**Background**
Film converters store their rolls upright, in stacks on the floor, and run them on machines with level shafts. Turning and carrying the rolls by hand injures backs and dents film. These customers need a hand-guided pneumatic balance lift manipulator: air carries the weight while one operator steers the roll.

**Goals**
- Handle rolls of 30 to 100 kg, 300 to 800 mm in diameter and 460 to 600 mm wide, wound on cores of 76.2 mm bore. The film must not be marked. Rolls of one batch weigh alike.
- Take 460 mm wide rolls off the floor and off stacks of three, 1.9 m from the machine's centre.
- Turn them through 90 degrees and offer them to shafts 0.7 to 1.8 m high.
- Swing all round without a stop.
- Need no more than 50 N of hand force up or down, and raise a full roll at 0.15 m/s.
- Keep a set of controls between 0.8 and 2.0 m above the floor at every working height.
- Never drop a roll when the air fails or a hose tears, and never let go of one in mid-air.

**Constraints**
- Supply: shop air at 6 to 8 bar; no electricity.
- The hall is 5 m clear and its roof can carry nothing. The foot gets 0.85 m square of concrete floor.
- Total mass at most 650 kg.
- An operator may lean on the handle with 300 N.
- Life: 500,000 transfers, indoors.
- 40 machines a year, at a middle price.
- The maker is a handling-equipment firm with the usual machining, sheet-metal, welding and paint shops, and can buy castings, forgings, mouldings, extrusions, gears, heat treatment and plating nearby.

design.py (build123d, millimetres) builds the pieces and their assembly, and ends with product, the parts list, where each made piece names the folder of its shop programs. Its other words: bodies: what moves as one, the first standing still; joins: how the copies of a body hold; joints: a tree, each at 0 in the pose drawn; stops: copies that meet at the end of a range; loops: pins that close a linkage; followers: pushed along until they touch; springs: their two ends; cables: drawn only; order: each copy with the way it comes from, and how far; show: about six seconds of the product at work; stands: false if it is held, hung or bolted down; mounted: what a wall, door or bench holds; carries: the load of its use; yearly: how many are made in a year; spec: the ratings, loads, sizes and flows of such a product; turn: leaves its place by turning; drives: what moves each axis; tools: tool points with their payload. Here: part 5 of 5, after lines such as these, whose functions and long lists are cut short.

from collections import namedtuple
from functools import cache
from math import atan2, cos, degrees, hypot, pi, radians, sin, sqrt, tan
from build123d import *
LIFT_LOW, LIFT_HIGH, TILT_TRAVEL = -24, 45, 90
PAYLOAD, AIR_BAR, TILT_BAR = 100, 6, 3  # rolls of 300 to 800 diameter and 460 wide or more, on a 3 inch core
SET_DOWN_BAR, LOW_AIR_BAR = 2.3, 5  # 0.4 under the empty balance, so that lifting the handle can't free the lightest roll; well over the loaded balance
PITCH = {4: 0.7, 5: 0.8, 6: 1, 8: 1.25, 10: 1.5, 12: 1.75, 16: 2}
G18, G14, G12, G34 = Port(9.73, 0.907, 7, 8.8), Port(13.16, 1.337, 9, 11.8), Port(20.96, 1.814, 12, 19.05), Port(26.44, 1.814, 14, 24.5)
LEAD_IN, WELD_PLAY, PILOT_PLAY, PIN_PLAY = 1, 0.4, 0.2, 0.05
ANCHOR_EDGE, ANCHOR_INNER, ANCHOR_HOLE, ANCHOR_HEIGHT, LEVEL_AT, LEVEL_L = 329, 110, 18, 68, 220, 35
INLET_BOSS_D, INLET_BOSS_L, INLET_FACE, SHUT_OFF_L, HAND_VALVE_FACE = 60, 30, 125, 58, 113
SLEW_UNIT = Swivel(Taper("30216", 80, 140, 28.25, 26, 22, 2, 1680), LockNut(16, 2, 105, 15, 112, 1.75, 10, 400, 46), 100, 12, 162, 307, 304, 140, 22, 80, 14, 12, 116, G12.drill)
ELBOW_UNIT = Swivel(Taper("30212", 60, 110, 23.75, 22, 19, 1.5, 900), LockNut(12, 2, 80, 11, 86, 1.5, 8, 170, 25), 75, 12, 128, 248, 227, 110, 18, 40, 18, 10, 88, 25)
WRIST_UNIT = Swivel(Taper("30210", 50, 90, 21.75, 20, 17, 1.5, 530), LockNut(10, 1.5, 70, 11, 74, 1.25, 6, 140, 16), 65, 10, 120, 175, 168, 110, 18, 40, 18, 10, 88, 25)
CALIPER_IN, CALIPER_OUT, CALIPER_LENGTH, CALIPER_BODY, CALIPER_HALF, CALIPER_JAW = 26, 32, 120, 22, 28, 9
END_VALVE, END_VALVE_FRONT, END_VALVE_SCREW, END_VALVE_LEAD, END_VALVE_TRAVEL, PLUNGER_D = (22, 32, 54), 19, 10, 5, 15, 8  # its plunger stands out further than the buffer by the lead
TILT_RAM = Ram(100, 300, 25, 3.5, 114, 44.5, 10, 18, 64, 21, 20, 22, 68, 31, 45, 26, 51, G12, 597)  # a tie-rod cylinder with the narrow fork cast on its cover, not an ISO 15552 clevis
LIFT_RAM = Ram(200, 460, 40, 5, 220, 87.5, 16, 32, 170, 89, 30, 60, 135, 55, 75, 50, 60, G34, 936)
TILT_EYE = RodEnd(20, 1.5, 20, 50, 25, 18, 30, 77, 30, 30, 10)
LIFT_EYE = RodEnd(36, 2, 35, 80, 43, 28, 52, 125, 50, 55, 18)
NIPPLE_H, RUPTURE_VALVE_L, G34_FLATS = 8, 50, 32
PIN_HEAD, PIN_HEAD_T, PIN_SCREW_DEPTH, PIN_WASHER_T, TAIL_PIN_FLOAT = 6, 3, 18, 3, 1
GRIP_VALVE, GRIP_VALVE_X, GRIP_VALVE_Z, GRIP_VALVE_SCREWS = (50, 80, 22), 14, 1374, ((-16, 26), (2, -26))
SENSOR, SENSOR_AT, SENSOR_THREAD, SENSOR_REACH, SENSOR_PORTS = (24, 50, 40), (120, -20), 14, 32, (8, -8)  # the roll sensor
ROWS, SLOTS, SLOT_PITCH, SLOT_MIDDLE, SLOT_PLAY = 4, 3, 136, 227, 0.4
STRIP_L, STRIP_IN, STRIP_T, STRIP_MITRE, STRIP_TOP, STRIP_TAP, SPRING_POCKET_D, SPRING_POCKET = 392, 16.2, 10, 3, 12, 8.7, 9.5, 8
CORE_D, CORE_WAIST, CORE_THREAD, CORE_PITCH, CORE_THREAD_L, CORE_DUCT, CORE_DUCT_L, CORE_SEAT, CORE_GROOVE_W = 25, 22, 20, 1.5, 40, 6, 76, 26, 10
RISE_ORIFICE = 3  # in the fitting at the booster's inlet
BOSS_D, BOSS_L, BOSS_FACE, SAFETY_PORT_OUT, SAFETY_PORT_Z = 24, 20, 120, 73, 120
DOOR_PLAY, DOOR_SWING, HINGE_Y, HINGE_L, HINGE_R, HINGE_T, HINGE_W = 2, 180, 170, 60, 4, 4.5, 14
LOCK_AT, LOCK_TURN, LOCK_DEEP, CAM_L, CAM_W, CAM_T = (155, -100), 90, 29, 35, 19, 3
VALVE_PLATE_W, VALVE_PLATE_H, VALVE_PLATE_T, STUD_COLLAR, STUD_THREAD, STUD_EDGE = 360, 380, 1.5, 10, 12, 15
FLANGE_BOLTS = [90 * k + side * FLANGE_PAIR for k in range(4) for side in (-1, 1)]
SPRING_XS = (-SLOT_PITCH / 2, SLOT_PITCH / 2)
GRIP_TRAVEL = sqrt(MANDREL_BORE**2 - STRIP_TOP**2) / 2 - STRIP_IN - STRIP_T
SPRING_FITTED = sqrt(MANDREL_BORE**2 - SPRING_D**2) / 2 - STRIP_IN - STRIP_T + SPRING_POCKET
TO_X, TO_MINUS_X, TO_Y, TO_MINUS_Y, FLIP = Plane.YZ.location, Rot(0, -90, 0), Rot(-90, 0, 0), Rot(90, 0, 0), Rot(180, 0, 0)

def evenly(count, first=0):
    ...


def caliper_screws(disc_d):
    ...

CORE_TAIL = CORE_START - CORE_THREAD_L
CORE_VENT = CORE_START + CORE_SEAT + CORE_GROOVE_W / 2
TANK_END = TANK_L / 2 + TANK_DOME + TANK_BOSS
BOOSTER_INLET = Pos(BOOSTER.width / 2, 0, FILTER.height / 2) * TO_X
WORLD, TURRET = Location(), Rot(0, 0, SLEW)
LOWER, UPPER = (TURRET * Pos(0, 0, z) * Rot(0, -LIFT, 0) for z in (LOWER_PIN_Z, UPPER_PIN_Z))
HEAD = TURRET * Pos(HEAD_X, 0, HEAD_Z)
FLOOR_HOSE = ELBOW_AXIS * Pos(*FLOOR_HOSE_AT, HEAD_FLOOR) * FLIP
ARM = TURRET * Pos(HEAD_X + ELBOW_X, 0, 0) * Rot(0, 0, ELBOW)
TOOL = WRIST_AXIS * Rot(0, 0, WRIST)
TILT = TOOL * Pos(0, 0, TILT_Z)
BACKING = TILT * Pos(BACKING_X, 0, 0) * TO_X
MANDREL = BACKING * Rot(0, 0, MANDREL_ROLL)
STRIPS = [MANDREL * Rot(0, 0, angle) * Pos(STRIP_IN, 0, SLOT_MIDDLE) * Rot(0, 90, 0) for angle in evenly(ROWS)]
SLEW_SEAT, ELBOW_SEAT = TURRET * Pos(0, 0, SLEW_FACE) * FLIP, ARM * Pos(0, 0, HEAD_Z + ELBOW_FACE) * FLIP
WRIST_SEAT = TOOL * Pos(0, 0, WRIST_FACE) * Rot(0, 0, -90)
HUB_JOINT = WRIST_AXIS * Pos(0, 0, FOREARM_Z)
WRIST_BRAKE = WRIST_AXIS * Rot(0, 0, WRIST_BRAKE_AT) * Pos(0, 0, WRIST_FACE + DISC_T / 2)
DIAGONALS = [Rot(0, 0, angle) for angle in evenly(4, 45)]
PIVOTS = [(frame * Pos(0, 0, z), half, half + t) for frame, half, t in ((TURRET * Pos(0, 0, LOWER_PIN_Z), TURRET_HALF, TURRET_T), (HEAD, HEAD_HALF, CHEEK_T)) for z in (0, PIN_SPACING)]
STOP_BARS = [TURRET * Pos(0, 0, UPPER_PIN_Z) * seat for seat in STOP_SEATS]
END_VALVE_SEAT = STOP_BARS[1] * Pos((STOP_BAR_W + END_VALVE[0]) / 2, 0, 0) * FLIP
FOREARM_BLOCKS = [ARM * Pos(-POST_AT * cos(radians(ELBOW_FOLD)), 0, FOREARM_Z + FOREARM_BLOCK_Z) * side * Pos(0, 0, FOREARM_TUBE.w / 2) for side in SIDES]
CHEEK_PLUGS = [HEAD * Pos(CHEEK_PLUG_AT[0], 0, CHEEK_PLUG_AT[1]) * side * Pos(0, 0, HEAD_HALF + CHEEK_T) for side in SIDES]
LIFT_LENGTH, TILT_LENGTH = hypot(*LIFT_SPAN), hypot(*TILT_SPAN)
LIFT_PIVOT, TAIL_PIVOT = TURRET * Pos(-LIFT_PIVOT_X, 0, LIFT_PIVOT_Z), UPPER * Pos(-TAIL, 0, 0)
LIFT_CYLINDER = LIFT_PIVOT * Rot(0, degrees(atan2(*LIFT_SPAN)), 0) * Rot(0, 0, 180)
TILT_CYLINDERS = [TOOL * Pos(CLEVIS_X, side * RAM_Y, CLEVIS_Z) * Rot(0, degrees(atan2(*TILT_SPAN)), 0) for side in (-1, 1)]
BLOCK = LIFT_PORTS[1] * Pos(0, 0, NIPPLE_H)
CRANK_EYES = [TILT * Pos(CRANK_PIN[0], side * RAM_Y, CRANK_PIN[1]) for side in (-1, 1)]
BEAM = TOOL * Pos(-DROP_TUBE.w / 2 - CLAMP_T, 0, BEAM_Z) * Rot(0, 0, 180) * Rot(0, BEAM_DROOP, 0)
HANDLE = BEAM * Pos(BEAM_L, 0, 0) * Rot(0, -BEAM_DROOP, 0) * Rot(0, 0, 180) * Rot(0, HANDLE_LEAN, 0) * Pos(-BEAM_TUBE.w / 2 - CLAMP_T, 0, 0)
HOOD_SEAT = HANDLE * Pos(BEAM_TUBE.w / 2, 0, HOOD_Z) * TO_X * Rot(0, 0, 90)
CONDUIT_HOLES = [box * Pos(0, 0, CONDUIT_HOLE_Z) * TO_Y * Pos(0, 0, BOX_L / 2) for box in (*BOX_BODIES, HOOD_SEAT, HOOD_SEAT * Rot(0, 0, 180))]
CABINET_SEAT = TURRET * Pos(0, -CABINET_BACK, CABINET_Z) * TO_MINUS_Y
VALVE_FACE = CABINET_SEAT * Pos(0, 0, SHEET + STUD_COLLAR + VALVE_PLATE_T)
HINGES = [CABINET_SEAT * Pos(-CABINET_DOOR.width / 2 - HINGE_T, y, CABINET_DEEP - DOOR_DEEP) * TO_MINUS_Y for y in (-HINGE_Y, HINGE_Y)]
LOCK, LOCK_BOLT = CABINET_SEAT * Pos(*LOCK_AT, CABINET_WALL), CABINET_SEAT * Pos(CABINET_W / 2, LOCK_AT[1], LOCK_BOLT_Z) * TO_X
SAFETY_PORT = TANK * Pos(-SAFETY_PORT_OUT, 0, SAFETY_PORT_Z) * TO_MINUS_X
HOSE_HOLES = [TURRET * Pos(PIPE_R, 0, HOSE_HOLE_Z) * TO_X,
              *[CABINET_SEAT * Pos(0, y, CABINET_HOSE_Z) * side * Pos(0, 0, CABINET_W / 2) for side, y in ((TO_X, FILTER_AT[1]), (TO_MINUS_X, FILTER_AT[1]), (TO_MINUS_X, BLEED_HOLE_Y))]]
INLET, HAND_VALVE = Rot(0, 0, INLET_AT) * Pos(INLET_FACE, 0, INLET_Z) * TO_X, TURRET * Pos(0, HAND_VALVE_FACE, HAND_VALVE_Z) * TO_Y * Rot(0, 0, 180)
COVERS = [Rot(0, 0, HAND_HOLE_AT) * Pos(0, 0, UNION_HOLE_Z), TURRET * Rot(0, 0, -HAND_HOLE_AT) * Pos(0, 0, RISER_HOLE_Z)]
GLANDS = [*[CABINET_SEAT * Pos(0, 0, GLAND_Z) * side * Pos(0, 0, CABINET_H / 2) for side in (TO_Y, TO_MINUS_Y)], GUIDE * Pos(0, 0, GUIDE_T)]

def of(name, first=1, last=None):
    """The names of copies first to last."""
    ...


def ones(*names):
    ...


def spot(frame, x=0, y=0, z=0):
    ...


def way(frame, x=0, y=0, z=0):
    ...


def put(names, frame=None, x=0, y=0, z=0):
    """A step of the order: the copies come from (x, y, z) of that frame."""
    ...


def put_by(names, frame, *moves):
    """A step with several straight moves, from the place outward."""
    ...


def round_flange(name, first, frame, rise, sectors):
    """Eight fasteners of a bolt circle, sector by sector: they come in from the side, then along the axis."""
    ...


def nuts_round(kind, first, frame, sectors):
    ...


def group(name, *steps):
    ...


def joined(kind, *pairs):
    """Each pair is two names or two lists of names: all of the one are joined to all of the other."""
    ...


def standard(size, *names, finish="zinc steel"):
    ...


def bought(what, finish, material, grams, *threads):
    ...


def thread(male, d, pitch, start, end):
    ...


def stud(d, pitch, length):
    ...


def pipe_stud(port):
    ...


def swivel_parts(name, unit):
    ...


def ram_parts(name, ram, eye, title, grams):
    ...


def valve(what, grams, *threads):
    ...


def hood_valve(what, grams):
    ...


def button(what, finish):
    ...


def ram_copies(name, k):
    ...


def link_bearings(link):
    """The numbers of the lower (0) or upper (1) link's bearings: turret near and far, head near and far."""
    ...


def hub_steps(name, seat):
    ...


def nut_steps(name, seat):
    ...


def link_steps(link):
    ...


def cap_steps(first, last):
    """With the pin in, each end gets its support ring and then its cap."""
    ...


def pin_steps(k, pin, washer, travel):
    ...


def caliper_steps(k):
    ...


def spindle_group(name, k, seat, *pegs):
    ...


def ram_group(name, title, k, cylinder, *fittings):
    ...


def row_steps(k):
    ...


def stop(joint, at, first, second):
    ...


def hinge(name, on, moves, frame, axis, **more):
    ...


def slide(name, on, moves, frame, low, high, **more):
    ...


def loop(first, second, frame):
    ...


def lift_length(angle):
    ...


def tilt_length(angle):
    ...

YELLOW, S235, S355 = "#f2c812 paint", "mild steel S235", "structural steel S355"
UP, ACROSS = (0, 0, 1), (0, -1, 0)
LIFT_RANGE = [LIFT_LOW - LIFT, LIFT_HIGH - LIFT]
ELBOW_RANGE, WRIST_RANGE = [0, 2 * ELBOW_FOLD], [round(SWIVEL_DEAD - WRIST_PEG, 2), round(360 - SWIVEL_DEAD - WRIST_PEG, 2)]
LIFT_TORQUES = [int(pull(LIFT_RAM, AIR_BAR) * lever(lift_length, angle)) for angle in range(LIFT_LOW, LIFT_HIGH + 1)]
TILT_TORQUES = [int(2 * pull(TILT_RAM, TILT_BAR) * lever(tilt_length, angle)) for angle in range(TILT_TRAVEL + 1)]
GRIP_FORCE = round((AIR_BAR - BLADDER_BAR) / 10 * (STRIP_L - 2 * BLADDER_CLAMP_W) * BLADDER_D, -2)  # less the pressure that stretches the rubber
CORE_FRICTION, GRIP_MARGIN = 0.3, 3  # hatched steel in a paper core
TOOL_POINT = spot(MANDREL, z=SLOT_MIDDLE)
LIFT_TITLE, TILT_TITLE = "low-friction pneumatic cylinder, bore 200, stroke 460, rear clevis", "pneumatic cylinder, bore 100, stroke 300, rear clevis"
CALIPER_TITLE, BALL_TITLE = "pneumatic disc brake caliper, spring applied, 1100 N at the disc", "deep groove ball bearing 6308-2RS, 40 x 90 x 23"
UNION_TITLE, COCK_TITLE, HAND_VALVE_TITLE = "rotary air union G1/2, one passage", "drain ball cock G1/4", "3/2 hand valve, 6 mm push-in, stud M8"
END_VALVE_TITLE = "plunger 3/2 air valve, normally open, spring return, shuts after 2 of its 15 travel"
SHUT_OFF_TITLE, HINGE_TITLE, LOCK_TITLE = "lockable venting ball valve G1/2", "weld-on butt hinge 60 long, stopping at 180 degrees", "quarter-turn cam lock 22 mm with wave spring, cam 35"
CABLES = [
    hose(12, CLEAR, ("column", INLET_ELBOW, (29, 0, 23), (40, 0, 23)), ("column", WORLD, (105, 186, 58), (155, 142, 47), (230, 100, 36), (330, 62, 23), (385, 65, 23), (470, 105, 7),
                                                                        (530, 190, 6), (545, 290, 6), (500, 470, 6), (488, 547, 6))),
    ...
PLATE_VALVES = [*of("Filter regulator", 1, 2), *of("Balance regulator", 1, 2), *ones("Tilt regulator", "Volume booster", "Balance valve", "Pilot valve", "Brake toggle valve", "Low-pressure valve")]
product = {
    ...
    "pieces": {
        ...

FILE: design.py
        **standard("ISO4762 M4x10", "Lug screw"), **standard("ISO4762 M5x8", "Cover screw"), **standard("ISO4762 M4x30", "Grip valve screw", "Mounting screw"), **standard("ISO7045 M4x10", "Valve screw"), **standard("TAPPING 3.5x9.5", "Lid screw"),
        "Anchor stud": bought("chemical anchor stud M16 x 250", "zinc steel", "bolt steel 23MnB4", 110, thread(True, 16, 2, (0, 0, ANCHOR_HEIGHT), (0, 0, 0))),
        **swivel_parts("Slew", SLEW_UNIT), **swivel_parts("Elbow", ELBOW_UNIT), **swivel_parts("Wrist", WRIST_UNIT),
        "Link bearing outer ring": bought(BALL_TITLE, "steel", "bearing steel 100Cr6", 450),
        "Link bearing inner ring": bought(BALL_TITLE, "steel", "bearing steel 100Cr6", 180),
        "Support ring": bought("support washer DIN 988 SS 40 x 50 x 2.5", "steel", "spring steel", 14),
        "Tilt bush": bought("flanged bronze bush 35 x 41 x 25", "bronze", "phosphor bronze", 90),
        "Lift buffer": bought("urethane buffer 63 x 30, 85 Shore A, stud M10", "black rubber", "TPU", 150, stud(10, PITCH[10], 16)),
        "Elbow bumper": bought("urethane bumper sleeve 32 x 63 x 50, 90 Shore A", "black rubber", "TPU", 140),
        "Swivel buffer": bought("urethane bump stop 32 x 14 with steel foot, counterbored for M10", "black rubber", "TPU", 22),
        "Brake caliper": bought(CALIPER_TITLE, "black paint", "aluminium A380", 800, *[thread(False, 8, PITCH[8], (x, y, CALIPER_HALF), (x, y, CALIPER_HALF - PIN_SCREW_DEPTH)) for x, y in caliper_screws(0)]),
        "Brake pad": bought(CALIPER_TITLE, "steel", "sintered bronze", 60),
        **ram_parts("Lift", LIFT_RAM, LIFT_EYE, LIFT_TITLE, (6000, 4480, 4000, 820, 10080, 1600)),
        **ram_parts("Tilt", TILT_RAM, TILT_EYE, TILT_TITLE, (1200, 1080, 750, 215, 2200, 400)),
        "Lift rod nut": bought("thin nut ISO 8675 M36 x 2", "zinc steel", "steel C45", 220, thread(False, 36, 2, (0, 0, 0), (0, 0, LIFT_EYE.nut_t))),
        "Lift silencer": bought("exhaust silencer G3/4", "white plastic", "HDPE", 30, pipe_stud(G34)),
        "Port nipple": bought("hexagon double nipple G3/4, set with thread sealant", "zinc steel", "free-cutting steel 11SMnPb30", 90, pipe_stud(G34), thread(True, G34.d, G34.pitch, (0, 0, NIPPLE_H), (0, 0, NIPPLE_H + G34.depth))),
        "Rupture valve": bought("hose rupture valve G3/4, shuts at 19 l/s of free air outward, free inward", "aluminium", "aluminium 6061-T6", 110, pipe_stud(G34),
                                thread(False, G34.d, G34.pitch, (0, 0, RUPTURE_VALVE_L), (0, 0, RUPTURE_VALVE_L - G34.depth - 3))),
        "Lock-up valve": bought("air-piloted 2/2 blocking valve G3/4, normally shut both ways, full bore, swivel, 16 mm push-in", "aluminium", "aluminium 6061-T6", 220, pipe_stud(G34)),
        "End valve": valve(END_VALVE_TITLE, 100),
        "End valve plunger": bought(END_VALVE_TITLE, "steel", "stainless steel 420", 15),
        "Rise throttle": bought(f"straight push-in fitting G1/2, 12 mm, with a fixed {RISE_ORIFICE} mm orifice", "nickel", "brass CW617N", 55, pipe_stud(G12)),
        "Throttle valve": bought("meter-out throttle with pilot check G1/2, 8 mm push-in with 4 mm branch", "#1c2a5a plastic", "PBT-GF30", 90, pipe_stud(G12)),
        "Bladder check valve": bought("pilot-operated check valve G1/8, swivel, 8 mm push-in with 4 mm branch", "nickel", "brass CW617N", 40, pipe_stud(G18)),
        "Roll sensor": bought("plunger 3/2 air valve, normally shut, spring return, panel thread M14 x 1", "aluminium", "aluminium A380", 130, thread(True, SENSOR_THREAD, 1, (0, 0, 14), (0, 0, 0))),
        "Sensor nut": bought("panel nut M14 x 1", "nickel", "brass CW617N", 6, thread(False, SENSOR_THREAD, 1, (0, 0, 0), (0, 0, 5))),
        "Tank elbow": bought("swivel push-in elbow G1/4, 12 mm", "nickel", "brass CW617N", 30, pipe_stud(G14)),
        "Air inlet": bought("swivel push-in elbow G1/2, 12 mm", "nickel", "brass CW617N", 60, pipe_stud(G12)),
        "Shut-off valve": bought(SHUT_OFF_TITLE, "nickel", "brass CW617N", 200, pipe_stud(G12), thread(False, G12.d, G12.pitch, (0, 0, SHUT_OFF_L), (0, 0, SHUT_OFF_L - G12.depth - 3))),
        "Shut-off lever": bought(SHUT_OFF_TITLE, "#c0281e paint", "steel DC01", 45),
        "Rotary union rotor": bought(UNION_TITLE, "steel", "stainless steel 303", 130, pipe_stud(G12)),
        "Rotary union housing": bought(UNION_TITLE, "aluminium", "aluminium 6061-T6", 170),
        "Riser fitting": bought("straight push-in fitting G1/2, 12 mm", "nickel", "brass CW617N", 50, pipe_stud(G12)),
        "Brake hand valve": bought(HAND_VALVE_TITLE, "black plastic", "PBT-GF30", 40, stud(8, PITCH[8], 10)),
        "Tilt hose tee": bought("push-in hose tee 8 mm", "#1c3a8a plastic", "PBT-GF30", 9),
        "Hand valve knob": bought(HAND_VALVE_TITLE, "#2456c8 plastic", "acetal (POM)", 10),
        "Hose tee": bought("push-in hose tee 12 mm", "white plastic", "PBT-GF30", 20),
        "Check valve": bought("in-line hose check valve 12 mm", "white plastic", "PBT-GF30", 25),
        "Air tank": bought("air reservoir 3.5 l, 10 bar, with two feet", YELLOW, S235, 3200,
                           *[thread(False, G14.d, G14.pitch, (0, 0, side * TANK_END), (0, 0, side * (TANK_END - G14.depth - 3))) for side in (-1, 1)],
                           thread(False, G14.d, G14.pitch, (-SAFETY_PORT_OUT, 0, SAFETY_PORT_Z), (G14.depth + 3 - SAFETY_PORT_OUT, 0, SAFETY_PORT_Z))),
        "Safety valve": bought("safety relief valve G1/4, set to 10 bar", "brass", "brass CW617N", 45, pipe_stud(G14)),
        "Column grommet": bought("rubber grommet for a 25 hole, 6 groove", "black rubber", "rubber EPDM", 3),
        "Head grommet": bought("rubber grommet for a 16 hole, 8 groove", "black rubber", "rubber EPDM", 2),
        "Cabinet grommet": bought("rubber grommet for a 25 hole, 1.5 groove, bore 16", "black rubber", "rubber EPDM", 3),
        "Box grommet": bought("rubber grommet for a 41 hole, 1.5 groove", "black rubber", "rubber EPDM", 4),
        "Drain cock": bought(COCK_TITLE, "brass", "brass CW617N", 90, pipe_stud(G14)),
        "Drain cock lever": bought(COCK_TITLE, "black plastic", "PA6-GF30", 10),
        "Conduit gland": bought("straight conduit fitting M50 for 42 mm conduit", "black plastic", "PA6", 50, stud(50, 1.5, 14)),
        "Gland nut": bought("gland lock nut M50 x 1.5", "black plastic", "PA6", 12, thread(False, 50, 1.5, (0, 0, 0), (0, 0, 8))),
        "Plate stud": bought("collar weld stud M8, collar 14 x 10", "#e6e7e3 paint", S235, 17, thread(True, 8, PITCH[8], (0, 0, STUD_COLLAR + STUD_THREAD), (0, 0, STUD_COLLAR))),
        "Filter regulator": valve("filter regulator G3/8 with lockable shut-off, branch ports and gauge, 10 bar", 480),
        "Balance regulator": valve("precision regulator G1/4 with gauge, 0.1 to 8 bar", 340),
        "Tilt regulator": valve("pressure regulator G1/4 with gauge and locked knob, set to 3 bar", 220),
        "Volume booster": valve("air-piloted precision regulator G1/2, with full-flow relief", 700,
                                thread(False, G12.d, G12.pitch, BOOSTER_INLET.position, (BOOSTER_INLET * Pos(0, 0, -G12.depth - 3)).position)),
        "Balance valve": valve("double air-piloted 5/2 valve G1/8 with detent, the reset pilot dominant", 130),
        "Set-down valve": valve(f"adjustable pressure sequence valve G1/8, 5/2, flange-mounted with an O-ring on its sensing port, set to {SET_DOWN_BAR} bar falling", 140),
        "Lowering valve": valve("air-piloted 2/2 valve G1/8, normally shut, flange-mounted with an O-ring on its inlet", 120),
        "Pilot valve": valve("air-piloted 3/2 valve G1/8, normally open", 110),
        "Brake toggle valve": valve("pneumatic flip-flop 3/2 valve G1/8, resets when its feed is vented", 150),
        "Low-pressure valve": valve(f"adjustable pressure sequence valve G1/8, 3/2, senses its inlet and vents its outlet, set to {LOW_AIR_BAR} bar falling", 140),
        "Hinge fixed leaf": bought(HINGE_TITLE, "#e6e7e3 paint", S235, 65),
        "Hinge door leaf": bought(HINGE_TITLE, "#e6e7e3 paint", S235, 35),
        "Door lock": bought(LOCK_TITLE, "chrome", "zinc", 90, thread(True, 22, 1.5, (0, 0, 8), (0, 0, 0))),
        "Door lock cam": bought(LOCK_TITLE, "zinc steel", S235, 40),
        "Door lock nut": bought("panel nut M22 x 1.5", "nickel", "brass CW617N", 10, thread(False, 22, 1.5, (0, 0, 0), (0, 0, 5))),
        "Weld nut": bought("weld nut DIN 929 M6", "#e6e7e3 paint", S235, 3, thread(False, 6, PITCH[6], (0, 0, 0), (0, 0, 5))),
        "Two-hand block": hood_valve("pneumatic two-hand control block", 250),
        "Tilt valve": hood_valve("air-piloted 5/3 valve G1/4, spring centred, centre exhausted", 300),
        "Grip valve": bought("double air-piloted 3/2 valve G1/4 with detent", "aluminium", "aluminium A380", 240,
                             thread(False, G14.d, G14.pitch, (-12, -GRIP_VALVE[1] / 2, GRIP_VALVE[2] / 2), (-12, G14.depth + 3 - GRIP_VALVE[1] / 2, GRIP_VALVE[2] / 2))),
        "Grip silencer": bought("exhaust silencer G1/4", "white plastic", "HDPE", 12, pipe_stud(G14)),
        "Grip button": button("22 mm push button 3/2 air valve, green", "#1f9a3c plastic"),
        "Release button": button("22 mm push button 3/2 air valve, blue", "#2456c8 plastic"),
        "Stop button": button("22 mm latching mushroom emergency stop 3/2 air valve", "#c0281e plastic"),
        "Tilt button": button("22 mm push button 3/2 air valve, black", "black plastic"),
        "Brake button": button("22 mm push button 3/2 air valve, white", "white plastic"),
        "Button nut": bought("panel nut M22 x 1.5", "black plastic", "PA6-GF30", 3, thread(False, 22, 1.5, (0, 0, 0), (0, 0, 5))),
        "Bladder": bought("air shaft bladder hose 25 x 32", "black rubber", "rubber NR", 135),
        "Bladder clamp": bought("crimp ferrule 30 x 32 x 16", "stainless steel", "stainless steel 304", 12),
    },
    "bodies": {
        "column": ones("Base plate"),
        "turret": [*ones("Slew spindle", "Slew tab washer", "Slew lock nut", "Rotary union rotor", "Slew plate", "Brake caliper", "Upper column", "Lift lug", "Lug boss", "Lug saddle", "Lug pin",
                         "Turret floor", "Turret web", "Cabinet", "Lock bolt", "Weld nut", "Valve plate", "Riser fitting", "Air tank", "Tank elbow",
                         "Drain cock", "Drain cock lever", "Brake hand valve", "Hand valve knob", "Hose tee", "Check valve", "Safety valve", "Column grommet", "End valve", "Rise throttle"), *of("Cabinet grommet", 1, 3), *of("Conduit gland", 1, 2), *of("Gland nut", 1, 2),
                   *of("Slew bearing cone", 1, 2), *of("Slew spindle screw", 1, 8), *of("Slew plate screw", 1, 8), *of("Brake pad", 1, 2), *of("Caliper screw", 1, 2), *of("Column flange", 2, 3), "Seat flange-2",
                   *of("Slew brake bracket", 1, 2), "Brake caliper-4", *of("Brake pad", 7, 8), *of("Caliper screw", 7, 8),
                   *of("Column gusset", 5, 12), *of("Column screw", 9, 16), *of("Column washer", 9, 16), *of("Column nut", 9, 16), *of("Column boss", 1, 3), *of("Tank bolt", 1, 2),
                   *of("Cabinet saddle", 1, 2), *of("Turret plate", 1, 2), *of("Turret rib", 1, 2), *of("Stop bar", 1, 2), *of("Lift buffer", 1, 2),
                   *of("Link bearing inner ring", 1, 4), *of("Support ring", 1, 4), *of("Turret pin", 1, 2), *of("Pin cap", 1, 4), *of("Cap screw", 1, 16), "Large end washer-2",
                   "Pin screw with thread lock-2", *of("Hinge fixed leaf", 1, 2), *of("Plate stud", 1, 4), *of("Plate nut", 1, 4), *of("Cabinet screw", 1, 4), *PLATE_VALVES,
                   *of("Clinch nut", 1, 20), *of("Mounting screw", 1, 2), *of("Mounting screw", 7, 26), "Hand hole cover-2", *of("Cover screw", 3, 4)],
        "end plunger": ones("End valve plunger"),
        "door": [*ones("Cabinet door", "Door lock", "Door lock nut"), *of("Hinge door leaf", 1, 2)],
        "door cam": ones("Door lock cam"),
        "lower link": [*ones("Lower link", "Turret barrel", "Head barrel"), *[f"Link bearing outer ring-{k}" for k in link_bearings(0)]],
        "upper link": [*ones("Upper link", "Tail pin", "Large end washer", "Pin screw with thread lock"), "Turret barrel-2", "Head barrel-2", *of("Tail plate", 1, 2), *of("Tail bridge", 1, 2), *of("Tail spacer", 1, 2),
                       *[f"Link bearing outer ring-{k}" for k in link_bearings(1)]],
        "lift barrel": [*ram_copies("Lift", 1), *ones("Lift silencer", "Port nipple", "Port block", "Set-down valve", "Lowering valve", "Rupture valve", "Lock-up valve"), *of("Mounting screw", 3, 6)],
        "lift rod": ones("Lift piston rod", "Lift rod nut", "Lift rod end"),
        "elbow head": [*ones("Head floor", "Head grommet", "Head front", "Head roof", "Elbow hub", "Elbow seal", "Hub cap", "Stop post", "Elbow bumper"), *of("Head cheek", 1, 2), *of("Elbow bearing cup", 1, 2), "Brake caliper-2",
                       "Large end washer-3", "Pin screw with thread lock-6", *of("Cheek screw", 1, 2),
                       *of("Brake pad", 3, 4), *of("Caliper screw", 3, 4), *of("Link bearing inner ring", 5, 8), *of("Support ring", 5, 8), *of("Head pin", 1, 2), *of("Pin cap", 5, 8), *of("Cap screw", 17, 32)],
        "forearm": [*ones("Forearm", "Elbow flange", "Wrist flange", "Elbow spindle", "Elbow tab washer", "Elbow lock nut", "Spindle plate", "Brake disc", "Hub flange", "Wrist hub",
                          "Wrist brake bracket", "Wrist seal", "Conduit guide"), "Conduit gland-3", "Gland nut-3", *of("Forearm cap", 1, 2), *of("Forearm block", 1, 2), *of("Elbow bearing cone", 1, 2), *of("Spindle screw", 1, 8), *of("Flange bolt", 1, 16), *of("Flange washer", 1, 16),
                    *of("Flange nut", 1, 16), *of("Wrist bearing cup", 1, 2), "Swivel buffer-1", "Buffer screw-1", "Brake caliper-3", *of("Brake pad", 5, 6), *of("Caliper screw", 5, 6)],
        "drop arm": [*ones("Drop arm", "Drop flange", "Wrist spindle", "Wrist tab washer", "Wrist lock nut", "Hanger plate", "Tilt boss", "Stop pad", "Stop lug", "Clevis pin", "Small end washer", "Handle beam",
                           "Guard rail", "Handle post", "Hood", "Two-hand block", "Tilt valve", "Grip valve", "Grip silencer"), "Spindle plate-2", "Brake disc-2", "Peg sleeve-1", "Stop peg-1", *of("Clevis foot", 1, 2), *of("Clevis screw", 1, 8),
                     "Pin screw with thread lock-3", *of("Wrist bearing cone", 1, 2), *of("Spindle screw", 9, 16), *of("Flange bolt", 17, 24), *of("Flange washer", 17, 24), *of("Flange nut", 17, 24),
                     *of("Neck gusset", 1, 4), *of("Hanger gusset", 1, 2), *of("Clevis lug", 1, 2), *of("Tilt bush", 1, 2), *of("Arm clamp plate", 1, 2), *of("Arm clamp bolt", 1, 4),
                     *of("Post clamp plate", 1, 2), *of("Post clamp bolt", 1, 4), *of("Clamp nut", 1, 8), *of("Handle bow", 1, 2), *of("Box stub", 1, 8), *of("Control box", 1, 4), *of("Box lid", 1, 5),
                     *of("Lid screw", 1, 10), *of("Grip button", 1, 4), *of("Tilt button", 1, 4), *of("Brake button", 1, 2), *of("Stop button", 1, 2), *of("Release button", 1, 4), *of("Button nut", 1, 16), *of("Box grommet", 1, 6),
                     *of("Valve screw", 1, 4), *of("Grip valve screw", 1, 2), *of("Tilt hose tee", 1, 2)],
        "tilt head": [*ones("Tilt plate", "Tilt pin", "Keeper plate", "Backing plate", "Outer pad", "Inner pad", "Mandrel root", "Mandrel tube", "Mandrel nose", "Bladder core", "Bladder", "Nose screw",
                            "Bladder check valve", "Roll sensor", "Sensor nut"), *of("Crank", 1, 4), *of("Crank pin", 1, 2), *of("Small end washer", 2, 3), *of("Pin screw with thread lock", 4, 5), *of("Keeper screw", 1, 2),
                      *of("Tilt stop screw", 1, 2), *of("Tilt stop nut", 1, 2), *of("Backing screw", 1, 4), *of("Radial pad", 1, 4), *of("Bladder clamp", 1, 2),
                      *of("Mandrel screw", 1, 4), *of("Lug spring", 1, 8)],
        **{f"tilt barrel {k}": [*ram_copies("Tilt", k), *of("Throttle valve", 2 * k - 1, 2 * k)] for k in (1, 2)},
        **{f"tilt rod {k}": [f"Tilt piston rod-{k}", f"Tilt rod nut-{k}", f"Tilt rod end-{k}"] for k in (1, 2)},
        **{f"lug row {k}": [f"Lug strip-{k}", *of("Gripping lug", 3 * k - 2, 3 * k), *of("Lug screw", 6 * k - 5, 6 * k)] for k in range(1, ROWS + 1)},
    },
    "joins": [
        # MAG fillet welds, TIG on the boxes and the mandrel; the beads are left out
        *joined("weld", ("Base plate-1", ["Lower column-1", *of("Base strut", 1, 4)]), ("Lower column-1", [*of("Base strut", 1, 4), "Column flange-1", "Inlet boss-1", *of("Column gusset", 1, 4)]),
                ("Column collar-1", ["Lower column-1", *of("Base strut", 1, 4)]), ("Forearm cap-2", "Conduit guide-1"),
                ("Column flange-1", of("Column gusset", 1, 4)), (["Seat flange-1", "Slew deck-1"], ["Slew sleeve-1", "Slew hub-1"]), ("Slew plate-1", of("Slew brake bracket", 1, 2)),
                ("Upper column-1", [*of("Column flange", 2, 3), *of("Column gusset", 5, 12), *of("Column boss", 1, 3), *of("Cabinet saddle", 1, 2), "Lift lug-1", "Lug saddle-1"]),
                ("Column flange-2", of("Column gusset", 5, 8)), ("Column flange-3", of("Column gusset", 9, 12)), ("Lift lug-1", ["Lug boss-1", "Lug saddle-1", "Column flange-2"]),
                (of("Turret plate", 1, 2), ["Seat flange-2", "Turret floor-1", "Turret web-1", *of("Stop bar", 1, 2)]), ("Turret floor-1", ["Seat flange-2", "Turret web-1", *of("Turret rib", 1, 2)]),
                ("Turret web-1", of("Turret rib", 1, 2)), ("Lower link-1", ["Turret barrel-1", "Head barrel-1"]), ("Upper link-1", ["Turret barrel-2", "Head barrel-2"]),
                (of("Tail plate", 1, 2), ["Upper link-1", "Turret barrel-2", *of("Tail bridge", 1, 2)]), (of("Head cheek", 1, 2), ones("Head floor", "Head front", "Head roof")),
                ("Elbow hub-1", ones("Head floor", "Head roof")), ("Head front-1", ones("Head floor", "Head roof")), ("Head roof-1", "Stop post-1"), ("Forearm-1", [*ones("Elbow flange", "Wrist flange"), *of("Forearm cap", 1, 2), *of("Forearm block", 1, 2)]),
                ("Wrist hub-1", ones("Hub flange", "Wrist brake bracket")), ("Drop arm-1", [*ones("Drop flange", "Hanger plate", "Tilt boss", "Stop pad"), *of("Neck gusset", 1, 4), *of("Hanger gusset", 1, 2)]),
                ("Drop flange-1", of("Neck gusset", 1, 4)), ("Hanger plate-1", of("Hanger gusset", 1, 2)), *[(f"Clevis foot-{k}", f"Clevis lug-{k}") for k in (1, 2)], ("Tilt boss-1", "Stop lug-1"), ("Tilt plate-1", of("Crank", 1, 4)),
                ("Mandrel root-1", "Mandrel tube-1"), ("Handle beam-1", ones("Arm clamp plate", "Post clamp plate", "Guard rail")), ("Handle post-1", [*of("Handle bow", 1, 2), "Hood-1"]),
                ("Handle bow-1", of("Box stub", 1, 4)), ("Handle bow-2", of("Box stub", 5, 8)), *[(f"Control box-{k}", of("Box stub", 2 * k - 1, 2 * k)) for k in range(1, 5)],
                ("Cabinet-1", [*of("Hinge fixed leaf", 1, 2), "Weld nut-1", *of("Plate stud", 1, 4)]), ("Cabinet door-1", of("Hinge door leaf", 1, 2))),
        *joined("press", *[(f"{name} hub-1", [*of(f"{name} bearing cup", 1, 2), f"{name} seal-1"]) for name in ("Slew", "Elbow", "Wrist")], ("Elbow hub-1", "Hub cap-1"), ("Tilt boss-1", of("Tilt bush", 1, 2)),
                ("Valve plate-1", of("Clinch nut", 1, 20)),
                *[(barrel, of("Link bearing outer ring", 2 * k + 1, 2 * k + 2)) for k, barrel in enumerate((*of("Turret barrel", 1, 2), *of("Head barrel", 1, 2)))]),
        *joined("glue", ("Backing plate-1", [*ones("Outer pad", "Inner pad"), *of("Radial pad", 1, 4)])),
        *joined("crimp", ("Bladder-1", ["Bladder core-1", *of("Bladder clamp", 1, 2)])),
    ],
    "joints": [
        # Slew, elbow and wrist are moved by hand and parked by their brakes
        hinge("slew", "column", "turret", SLEW_SEAT * FLIP, UP, holds_by=["Brake pad-1", "Slew brake disc-1"]),
        hinge("lift", "turret", "upper link", UPPER, ACROSS, range=LIFT_RANGE),
        hinge("lower link pin", "turret", "lower link", LOWER, ACROSS),
        hinge("head pin", "upper link", "elbow head", PIVOTS[3][0], ACROSS),
        hinge("lift cylinder pin", "turret", "lift barrel", LIFT_PIVOT, ACROSS),
        slide("lift stroke", "lift barrel", "lift rod", LIFT_CYLINDER, lift_length(LIFT_HIGH) - LIFT_LENGTH, lift_length(LIFT_LOW) - LIFT_LENGTH),
        slide("end valve", "turret", "end plunger", END_VALVE_SEAT, -END_VALVE_TRAVEL, 0),
        hinge("elbow", "elbow head", "forearm", ELBOW_SEAT * FLIP, UP, range=ELBOW_RANGE, holds_by=["Brake pad-3", "Brake disc-1"]),
        hinge("wrist", "forearm", "drop arm", WRIST_SEAT, UP, range=WRIST_RANGE, holds_by=["Brake pad-5", "Brake disc-2"]),
        hinge("tilt", "drop arm", "tilt head", TILT, (0, 1, 0), range=[0, TILT_TRAVEL]),
        *[hinge(f"tilt cylinder pin {k}", "drop arm", f"tilt barrel {k}", cylinder, ACROSS) for k, cylinder in enumerate(TILT_CYLINDERS, 1)],
        *[slide(f"tilt stroke {k}", f"tilt barrel {k}", f"tilt rod {k}", cylinder, tilt_length(TILT_TRAVEL) - TILT_LENGTH, 0) for k, cylinder in enumerate(TILT_CYLINDERS, 1)],
        # Air in the bladder pushes each row of lugs out, with 5.2 kN at 6 bar; its two springs push it back
        *[slide(f"grip {k}", "tilt head", f"lug row {k}", strip, 0, GRIP_TRAVEL, holds_by="load") for k, strip in enumerate(STRIPS, 1)],
        hinge("door", "turret", "door", HINGES[0], UP, range=[0, DOOR_SWING], after={"door lock": LOCK_TURN}, holds_by=["Door lock cam-1", "Lock bolt-1"]),
        hinge("door lock", "door", "door cam", LOCK, UP, range=[0, LOCK_TURN], holds_by=["Door lock-1", "Door lock cam-1"]),
    ],
    "loops": [loop("lower link", "elbow head", HEAD), loop("lift rod", "upper link", TAIL_PIVOT), *[loop(f"tilt rod {k}", "tilt head", eye) for k, eye in enumerate(CRANK_EYES, 1)]],
    "followers": [{"joint": "end valve", "between": ["End valve plunger-1", "Tail bridge-2"], "toward": 1}],
    "stops": [
        # A lift buffer takes 310 kg at 0.5 m/s in 5 mm, or the loaded arm's whole weight in 6.5; the piston bottoms after 7. At the lower one the handle is 130 above the floor
        stop("lift", LIFT_RANGE[0], "Tail bridge-2", "Lift buffer-2"), stop("lift", LIFT_RANGE[1], "Tail bridge-1", "Lift buffer-1"),
        # At the elbow's stop the wrist's disc is 144 mm from the upper link and 124 from the lower one; 210 kg folded at 0.5 m/s take up 15 of them
        *[stop("elbow", at, f"Forearm block-{k}", "Elbow bumper-1") for k, at in enumerate(ELBOW_RANGE, 1)], *[stop("wrist", at, "Peg sleeve-1", "Swivel buffer-1") for at in WRIST_RANGE],
        stop("door", 0, "Cabinet door-1", "Cabinet-1"), stop("door", DOOR_SWING, "Hinge door leaf-1", "Hinge fixed leaf-1"),
        stop("tilt", 0, "Tilt stop screw-1", "Stop pad-1"), stop("tilt", TILT_TRAVEL, "Tilt stop screw-2", "Stop lug-1"),
        *[stop(f"grip {k}", at, f"Lug strip-{k}", other) for k in range(1, ROWS + 1) for at, other in ((0, f"Lug strip-{k % ROWS + 1}"), (GRIP_TRAVEL, "Mandrel tube-1"))],
    ],
    "springs": [{"copy": f"Lug spring-{2 * k + j + 1}", "from": [f"lug row {k + 1}", spot(strip, x, 0, STRIP_T - SPRING_POCKET)], "to": ["tilt head", spot(strip, x, 0, STRIP_T - SPRING_POCKET + SPRING_FITTED)]}
                for k, strip in enumerate(STRIPS) for j, x in enumerate(SPRING_XS)],
    "drives": [
        # Neither has a friction brake: the lock-up valve and the tilt's checks shut the air in, both ways, and hold the load
        {"joint": "lift", "by": ["Lift cylinder tube-1", "Lift piston rod-1"], "rated": min(LIFT_TORQUES), "peak": max(LIFT_TORQUES), "speed": 6, "brake": True},
        # The two tilt cylinders are piped together; one is named and the rating is that of both
        {"joint": "tilt", "by": ["Tilt cylinder tube-1", "Tilt piston rod-1"], "rated": min(TILT_TORQUES), "peak": max(TILT_TORQUES), "speed": 25, "brake": True},
    ],
    "tools": [{"on": "Mandrel tube-1", "at": TOOL_POINT, "payload_kg": PAYLOAD}],
    "cables": CABLES,
    # Each weldment is welded, machined and painted before its bought parts go in; here it is one run of steps
    "order": [
        put("Base plate-1"), put("Lower column-1", WORLD, z=60), *[put(f"Base strut-{k}", turn, x=60, z=60) for k, turn in enumerate(DIAGONALS, 1)], put("Column collar-1", WORLD, z=620), put("Column flange-1", WORLD, z=40),
        *[put(f"Column gusset-{k}", turn, x=60, z=-30) for k, turn in enumerate(DIAGONALS, 1)], put("Inlet boss-1", INLET, z=40),
        put(of("Levelling screw", 1, 8), WORLD, z=40), put(of("Anchor stud", 1, 12), WORLD, z=40), put(of("Anchor washer", 1, 12), WORLD, z=70), put(of("Anchor nut", 1, 12), WORLD, z=70),
        group("inlet", put("Inlet flange-1"), put("Riser fitting-2", INLET, z=-30)), put("@inlet", INLET, z=60), put(of("Inlet screw", 1, 4), INLET, z=25),
        put(ones("Shut-off valve", "Shut-off lever"), INLET, z=30), put("Air inlet-1", INLET, z=30),
        group("slew housing", put("Seat flange-1"), put("Slew hub-1", WORLD, z=90), put("Slew sleeve-1", WORLD, z=240), put("Slew deck-1", WORLD, z=60), *hub_steps("Slew", SLEW_SEAT),
              put("Slew spindle-1", WORLD, z=330), *nut_steps("Slew", SLEW_SEAT), put(ones("Rotary union rotor", "Rotary union housing"), WORLD, z=-30)),
        put("@slew housing", WORLD, z=170), put(of("Column screw", 1, 8), WORLD, z=70), *nuts_round("Column", 1, WORLD, evenly(4)),
        put("Slew brake disc-1", WORLD, z=70), put("Disc ring-1", WORLD, z=60), put(of("Disc screw", 1, 6), WORLD, z=40),
        group("slew plate", put("Slew plate-1"), put(of("Slew brake bracket", 1, 2), WORLD, z=-30)), put("@slew plate", WORLD, z=40), put(of("Slew spindle screw", 1, 8), WORLD, z=50), put("Riser fitting-1", WORLD, z=30), *caliper_steps(1), *caliper_steps(4),
        group("upper column", put("Upper column-1"), put("Column flange-2", WORLD, z=-40), put("Column flange-3", WORLD, z=40),
              *[put(f"Column gusset-{k + first}", TURRET * turn, x=60, z=z) for first, z in ((5, 30), (9, -30)) for k, turn in enumerate(DIAGONALS)],
              put(of("Column boss", 1, 3), TURRET, y=30), put(of("Cabinet saddle", 1, 2), TURRET, y=-50), put("Lift lug-1", TURRET, x=-40), put("Lug boss-1", TURRET, y=70),
              put("Lug saddle-1", TURRET, x=-60, z=30)),
        put("@upper column", WORLD, z=50), *round_flange("Slew plate screw", 1, TURRET, 55, FLANGE_BOLTS),
        group("turret", put("Seat flange-2"), put("Turret floor-1", WORLD, z=30), put("Turret web-1", WORLD, z=30), put(of("Turret rib", 1, 2), TURRET, x=60, z=60), put("Turret plate-1", TURRET, y=-40, z=40),
              put("Turret plate-2", TURRET, y=40, z=40), put(of("Stop bar", 1, 2), TURRET, x=-90), *[put(f"Lift buffer-{k}", bar, z=-25) for k, bar in enumerate(STOP_BARS, 1)]),
        put("@turret", WORLD, z=40), *round_flange("Column screw", 9, TURRET, 64, evenly(4)), *nuts_round("Column", 9, TURRET, evenly(4)),
        group("lower link", put("Lower link-1"), put("Turret barrel-1", LOWER, x=-40), put("Head barrel-1", LOWER, x=40), *link_steps(0)),
        put("@lower link", LOWER, x=180), put("Turret pin-1", TURRET, y=250), *cap_steps(1, 2),
        group("upper link", put("Upper link-1"), put("Turret barrel-2", UPPER, x=-40), put("Head barrel-2", UPPER, x=40), put("Tail plate-1", UPPER, y=-60), put("Tail plate-2", UPPER, y=60),
              put("Tail bridge-1", UPPER, z=-30), put("Tail bridge-2", UPPER, z=30), *link_steps(1)),
        put("@upper link", UPPER, x=560), put("Turret pin-2", TURRET, y=250), *cap_steps(3, 4),
        put(ones("End valve", "End valve plunger"), STOP_BARS[1], x=20, z=60), put(of("Mounting screw", 1, 2), STOP_BARS[1], x=40),
        group("elbow head", put("Head floor-1"), put("Elbow hub-1", WORLD, z=40), put("Head roof-1", WORLD, z=50), put("Head front-1", HEAD, x=110), put("Head cheek-1", HEAD, y=-40), put("Head cheek-2", HEAD, y=40),
              put("Stop post-1", WORLD, z=30), *[put(f"Cheek screw-{k}", plug, z=20) for k, plug in enumerate(CHEEK_PLUGS, 1)],
              *hub_steps("Elbow", ELBOW_SEAT), put("Head grommet-1", FLOOR_HOSE, z=15), put("Elbow bumper-1", WORLD, z=60), put("Large end washer-3", WORLD, z=10), put("Pin screw with thread lock-6", WORLD, z=25)),
        put("@elbow head", HEAD, x=150), put(of("Head pin", 1, 2), HEAD, y=190), *cap_steps(5, 8),
        ram_group("Lift", "lift cylinder", 1, LIFT_CYLINDER, "Lift silencer-1", "Port nipple-1"), put("@lift cylinder", TURRET, x=-140), put(of("Tail spacer", 1, 2), TURRET, x=-90),
        *pin_steps(1, "Tail pin-1", "Large end washer-1", 140), *pin_steps(2, "Lug pin-1", "Large end washer-2", 190),
        group("port block", put("Port block-1"), put("Rupture valve-1", BLOCK, y=25), put("Lock-up valve-1", BLOCK, y=25)), put("@port block", BLOCK, z=25),
        put(ones("Set-down valve", "Lowering valve"), BLOCK, z=20), put(of("Mounting screw", 3, 6), BLOCK, z=50),
        spindle_group("Elbow", 1, ELBOW_SEAT),
        group("forearm", put("Forearm-1"), put(ones("Elbow flange", "Wrist flange"), WORLD, z=-30), put("Forearm cap-1", ARM, x=-20), put("Forearm cap-2", ARM, x=20), *[put(f"Forearm block-{k}", seat, z=30) for k, seat in enumerate(FOREARM_BLOCKS, 1)], put("Conduit guide-1", ARM, x=20), put("@elbow spindle", WORLD, z=-30),
              put(of("Flange bolt", 1, 8), WORLD, z=-60), put(of("Flange washer", 1, 8), WORLD, z=30), put(of("Flange nut", 1, 8), WORLD, z=30)),
        put("@forearm", WORLD, z=260), *nut_steps("Elbow", ELBOW_SEAT), put("Hub cap-1", WORLD, z=-30), *caliper_steps(2),
        spindle_group("Wrist", 2, WRIST_SEAT, "Peg sleeve-1", "Stop peg-1"),
        *[group(f"clevis {k}", put(f"Clevis foot-{k}"), put(f"Clevis lug-{k}", TOOL, x=-30)) for k in (1, 2)],
        group("drop arm", put("Drop arm-1"), put("Drop flange-1", WORLD, z=30), *[put(f"Neck gusset-{k}", TOOL * Rot(0, 0, angle), x=70, z=-30) for k, angle in enumerate(evenly(4), 1)],
              put("Hanger plate-1", TOOL, x=-30), put(of("Hanger gusset", 1, 2), TOOL, x=80), put("Tilt boss-1", WORLD, z=-40), put("Stop lug-1", TOOL, x=-40, z=-10), put("Stop pad-1", TOOL, x=20),
              put("@clevis 1", TOOL, x=-30), put("@clevis 2", TOOL, x=-30), put(of("Clevis screw", 1, 8), TOOL, x=-30),
              put("Tilt bush-1", TOOL, y=-35), put("Tilt bush-2", TOOL, y=35), put("@wrist spindle", WORLD, z=30), put(of("Flange bolt", 17, 24), WORLD, z=60),
              *nuts_round("Flange", 17, WRIST_SEAT, evenly(2, 90))),
        group("wrist", put("Wrist hub-1"), put("Hub flange-1", WORLD, z=40), put("Wrist brake bracket-1", WRIST_BRAKE, x=50), *hub_steps("Wrist", WRIST_SEAT), put("Swivel buffer-1", WORLD, z=-30), put("Buffer screw-1", WORLD, z=-35),
              put("@drop arm", WORLD, z=-190), *nut_steps("Wrist", WRIST_SEAT), *caliper_steps(3)),
        put_by(["@wrist"], TURRET, (0, 0, -18), (0, -260, 0)),
        put(of("Flange bolt", 9, 16), WORLD, z=60),
        *[put_by(of(name, first, first + 3), HUB_JOINT, (0, 0, -24), (0, y, 0), (250, 0, 0)) for name in ("Flange washer", "Flange nut") for first, y in ((9, 10), (13, -10))],
        group("handle beam", put("Handle beam-1"), put("Arm clamp plate-1", TOOL, x=20), put("Post clamp plate-1", TOOL, x=-20), put("Guard rail-1", BEAM, z=-70)),
        put_by(["@handle beam"], TOOL, (-2, 0, 0), (0, 92, 0), (0, 0, -400)),
        put("Arm clamp plate-2", WORLD, z=90), put(of("Arm clamp bolt", 1, 4), TOOL, x=-100), put(of("Clamp nut", 1, 4), TOOL, x=40),

        group("handle", put("Handle post-1"), put("Handle bow-1", HANDLE, y=-40), put("Handle bow-2", HANDLE, y=40), put(of("Box stub", 1, 4), HANDLE, y=30), put(of("Box stub", 5, 8), HANDLE, y=-30),
              put([*of("Control box", 1, 4), "Hood-1"], HANDLE, x=110), *[put(f"Box grommet-{k}", hole, z=10) for k, hole in enumerate(CONDUIT_HOLES, 1)],
              put([*of("Grip button", 1, 4), *of("Tilt button", 1, 4), *of("Brake button", 1, 2), *of("Stop button", 1, 2), *of("Release button", 1, 4)], HANDLE, x=-65), put(of("Button nut", 1, 16), HANDLE, x=100),
              put(ones("Two-hand block", "Tilt valve"), HANDLE, x=100), put(of("Valve screw", 1, 4), HANDLE, x=-20), put(of("Box lid", 1, 4), HANDLE, x=100),
              put(of("Lid screw", 1, 4), HANDLE, z=-15), put_by(of("Lid screw", 6, 9), HANDLE, (0, 0, 12), (120, 0, 0)), put("Box lid-5", HANDLE, x=100), put("Lid screw-5", HOOD_SEAT, y=-15), put("Lid screw-10", HOOD_SEAT, y=15)),
        put("@handle", HANDLE, x=-130), put("Post clamp plate-2", HANDLE, x=-30), put(of("Post clamp bolt", 1, 4), HANDLE, x=-80), put(of("Clamp nut", 5, 8), HANDLE, x=25),
        group("bladder", put("Bladder core-1"), put("Bladder-1", MANDREL, z=440), put("Bladder clamp-1", MANDREL, z=-80), put("Bladder clamp-2", MANDREL, z=50)),
        # The strips go in as a bundle, an eighth of a turn off so that their springs ride between the rows of slots; they hold the bore open for the bladder
        group("strips", put("Lug strip-1"), *[put(f"Lug strip-{k}", strip, z=30) for k, strip in enumerate(STRIPS[1:], 2)], *[put(of("Lug spring", 2 * k - 1, 2 * k), strip, z=20) for k, strip in enumerate(STRIPS, 1)]),
        group("mandrel", put("Mandrel root-1"), put("Mandrel tube-1", MANDREL, z=30), {**put("@strips", MANDREL, z=460), "turn": {"at": spot(MANDREL), "axis": way(MANDREL, z=1), "angle": 180 / ROWS}},
              *[step for k in range(1, ROWS + 1) for step in row_steps(k)], put("@bladder", MANDREL, z=500),
              put("Mandrel nose-1", MANDREL, z=40), put("Nose screw-1", MANDREL, z=70), put("Bladder check valve-1", MANDREL, z=-20)),
        group("backing plate", put("Backing plate-1"), put(ones("Outer pad", "Inner pad"), BACKING, z=30), put(of("Radial pad", 1, 4), BACKING, z=30), put("Roll sensor-1", BACKING, z=-40), put("Sensor nut-1", BACKING, z=35)),
        group("tilt head", put("Tilt plate-1"), *[put(f"Crank-{k}", TOOL, x=-30) for k in (2, 3, 1, 4)], put(of("Tilt stop nut", 1, 2), TOOL, x=-30), put(of("Tilt stop screw", 1, 2), TOOL, x=-80),
              put("@backing plate", TOOL, x=30), put(of("Backing screw", 1, 4), TOOL, x=-35), put("@mandrel", TOOL, x=70), put(of("Mandrel screw", 1, 4), TOOL, x=-40)),
        put("@tilt head", TOOL, x=60, z=-330), put("Tilt pin-1", TOOL, y=-200), put("Keeper plate-1", TOOL, x=12, y=0), put(of("Keeper screw", 1, 2), TOOL, y=-25),
        *[ram_group("Tilt", f"tilt cylinder {k}", k, cylinder, *of("Throttle valve", 2 * k - 1, 2 * k)) for k, cylinder in enumerate(TILT_CYLINDERS, 1)],
        *[put_by([f"@tilt cylinder {k}"], TOOL, (-78, 0, 0), (0, 0, 300), (20, 0, 0), (0, 0, 140), (0, y, 0)) for k, y in ((1, -250), (2, 250))],
        *pin_steps(3, "Clevis pin-1", "Small end washer-1", 210), *pin_steps(4, "Crank pin-1", "Small end washer-2", 55), *pin_steps(5, "Crank pin-2", "Small end washer-3", 55),
        put("Grip valve-1", TOOL, y=-30), put(of("Grip valve screw", 1, 2), TOOL, y=-40), put("Grip silencer-1", WORLD, z=-20),
        group("valve plate", put("Valve plate-1"), put(of("Clinch nut", 1, 20), VALVE_FACE, z=-10)),
        group("door", put("Cabinet door-1"), put(ones("Door lock", "Door lock cam"), LOCK, z=-30), put("Door lock nut-1", LOCK, z=15)),
        group("cabinet", put("Cabinet-1"), put("Weld nut-1", LOCK_BOLT, z=-15), put(of("Plate stud", 1, 4), CABINET_SEAT, z=220), *[put([f"Hinge fixed leaf-{k}", f"Hinge door leaf-{k}"], CABINET_SEAT, x=-20) for k in (1, 2)]),
        put("@cabinet", CABINET_SEAT, z=40), put(of("Cabinet screw", 1, 4), CABINET_SEAT, z=220),
        *[put(f"{name}-{k}", gland, z=z) for k, gland in enumerate(GLANDS, 1) for name, z in (("Conduit gland", 30), ("Gland nut", -30))],
        put("@valve plate", CABINET_SEAT, z=220), put(of("Plate nut", 1, 4), CABINET_SEAT, z=220), put(PLATE_VALVES, CABINET_SEAT, z=220), put(of("Mounting screw", 7, 26), CABINET_SEAT, z=220),
        put_by(["Rise throttle-1"], CABINET_SEAT, (20, 0, 0), (0, 0, 220)), put("@door", CABINET_SEAT, z=50), put("Lock bolt-1", LOCK_BOLT, z=35),
        put("Air tank-1", TURRET, y=40), put(of("Tank bolt", 1, 2), TURRET, y=20), put("Tank elbow-1", WORLD, z=20), put("Safety valve-1", SAFETY_PORT, z=20), put(ones("Drain cock", "Drain cock lever"), WORLD, z=-20),
        *[put(name, hole, z=10) for name, hole in zip(("Column grommet-1", *of("Cabinet grommet", 1, 3)), HOSE_HOLES)],
        put_by(["Hand hole cover-1"], COVERS[0], (4, 0, 0), (0, 0, -30), (70, 0, 0)), put_by(["Hand hole cover-2"], COVERS[1], (4, 0, 0), (0, 0, 20), (260, 0, 0)), put(of("Cover screw", 1, 2), COVERS[0], x=70), put(of("Cover screw", 3, 4), COVERS[1], x=260),
        # The tees and the check valve hang in their hoses
        put(ones("Brake hand valve", "Hand valve knob"), TURRET, y=40), put(ones("Hose tee", "Check valve"), TURRET, x=40), put(of("Tilt hose tee", 1, 2), TOOL, y=-120),
    ],
    "show": [
        {"move": {"elbow": 99, "slew": 20, "wrist": -70}, "seconds": 1.3}, {"move": {"lift": 8, "tilt": 90}, "seconds": 1.2}, {"move": {"lift": -11}, "seconds": 0.9},
        {"move": {f"grip {k}": round(GRIP_TRAVEL, 2) for k in range(1, ROWS + 1)}, "seconds": 0.4}, {"move": {"lift": 52}, "seconds": 1.4},
        {"move": {"lift": 20, "tilt": 0, "slew": -50, "elbow": 179, "wrist": 40}, "seconds": 1.8},
    ],
    "stands": False,
    # The studs are bonded into the slab, against which their nuts draw the plate
    "mounted": ["Base plate-1", *of("Anchor stud", 1, 12)],
    "carries": [{"on": ["Mandrel tube-1"], "newtons": round(9.81 * PAYLOAD)}],
    "spec": {
        "grams": 515000,
        "work": [{"drive": "grip 1", "by": "fluid", "out": "grip 1", "travel": round(GRIP_TRAVEL, 1), "newtons": round(GRIP_MARGIN * 9.81 * PAYLOAD / CORE_FRICTION / ROWS), "rated": GRIP_FORCE}],
        "flows": [{"of": "air", "bar": AIR_BAR, "in": spot(MANDREL, z=CORE_TAIL + 2 * G18.depth), "out": spot(MANDREL, CORE_WAIST / 2 - LEAD_IN, 0, CORE_VENT)}],
    },
}
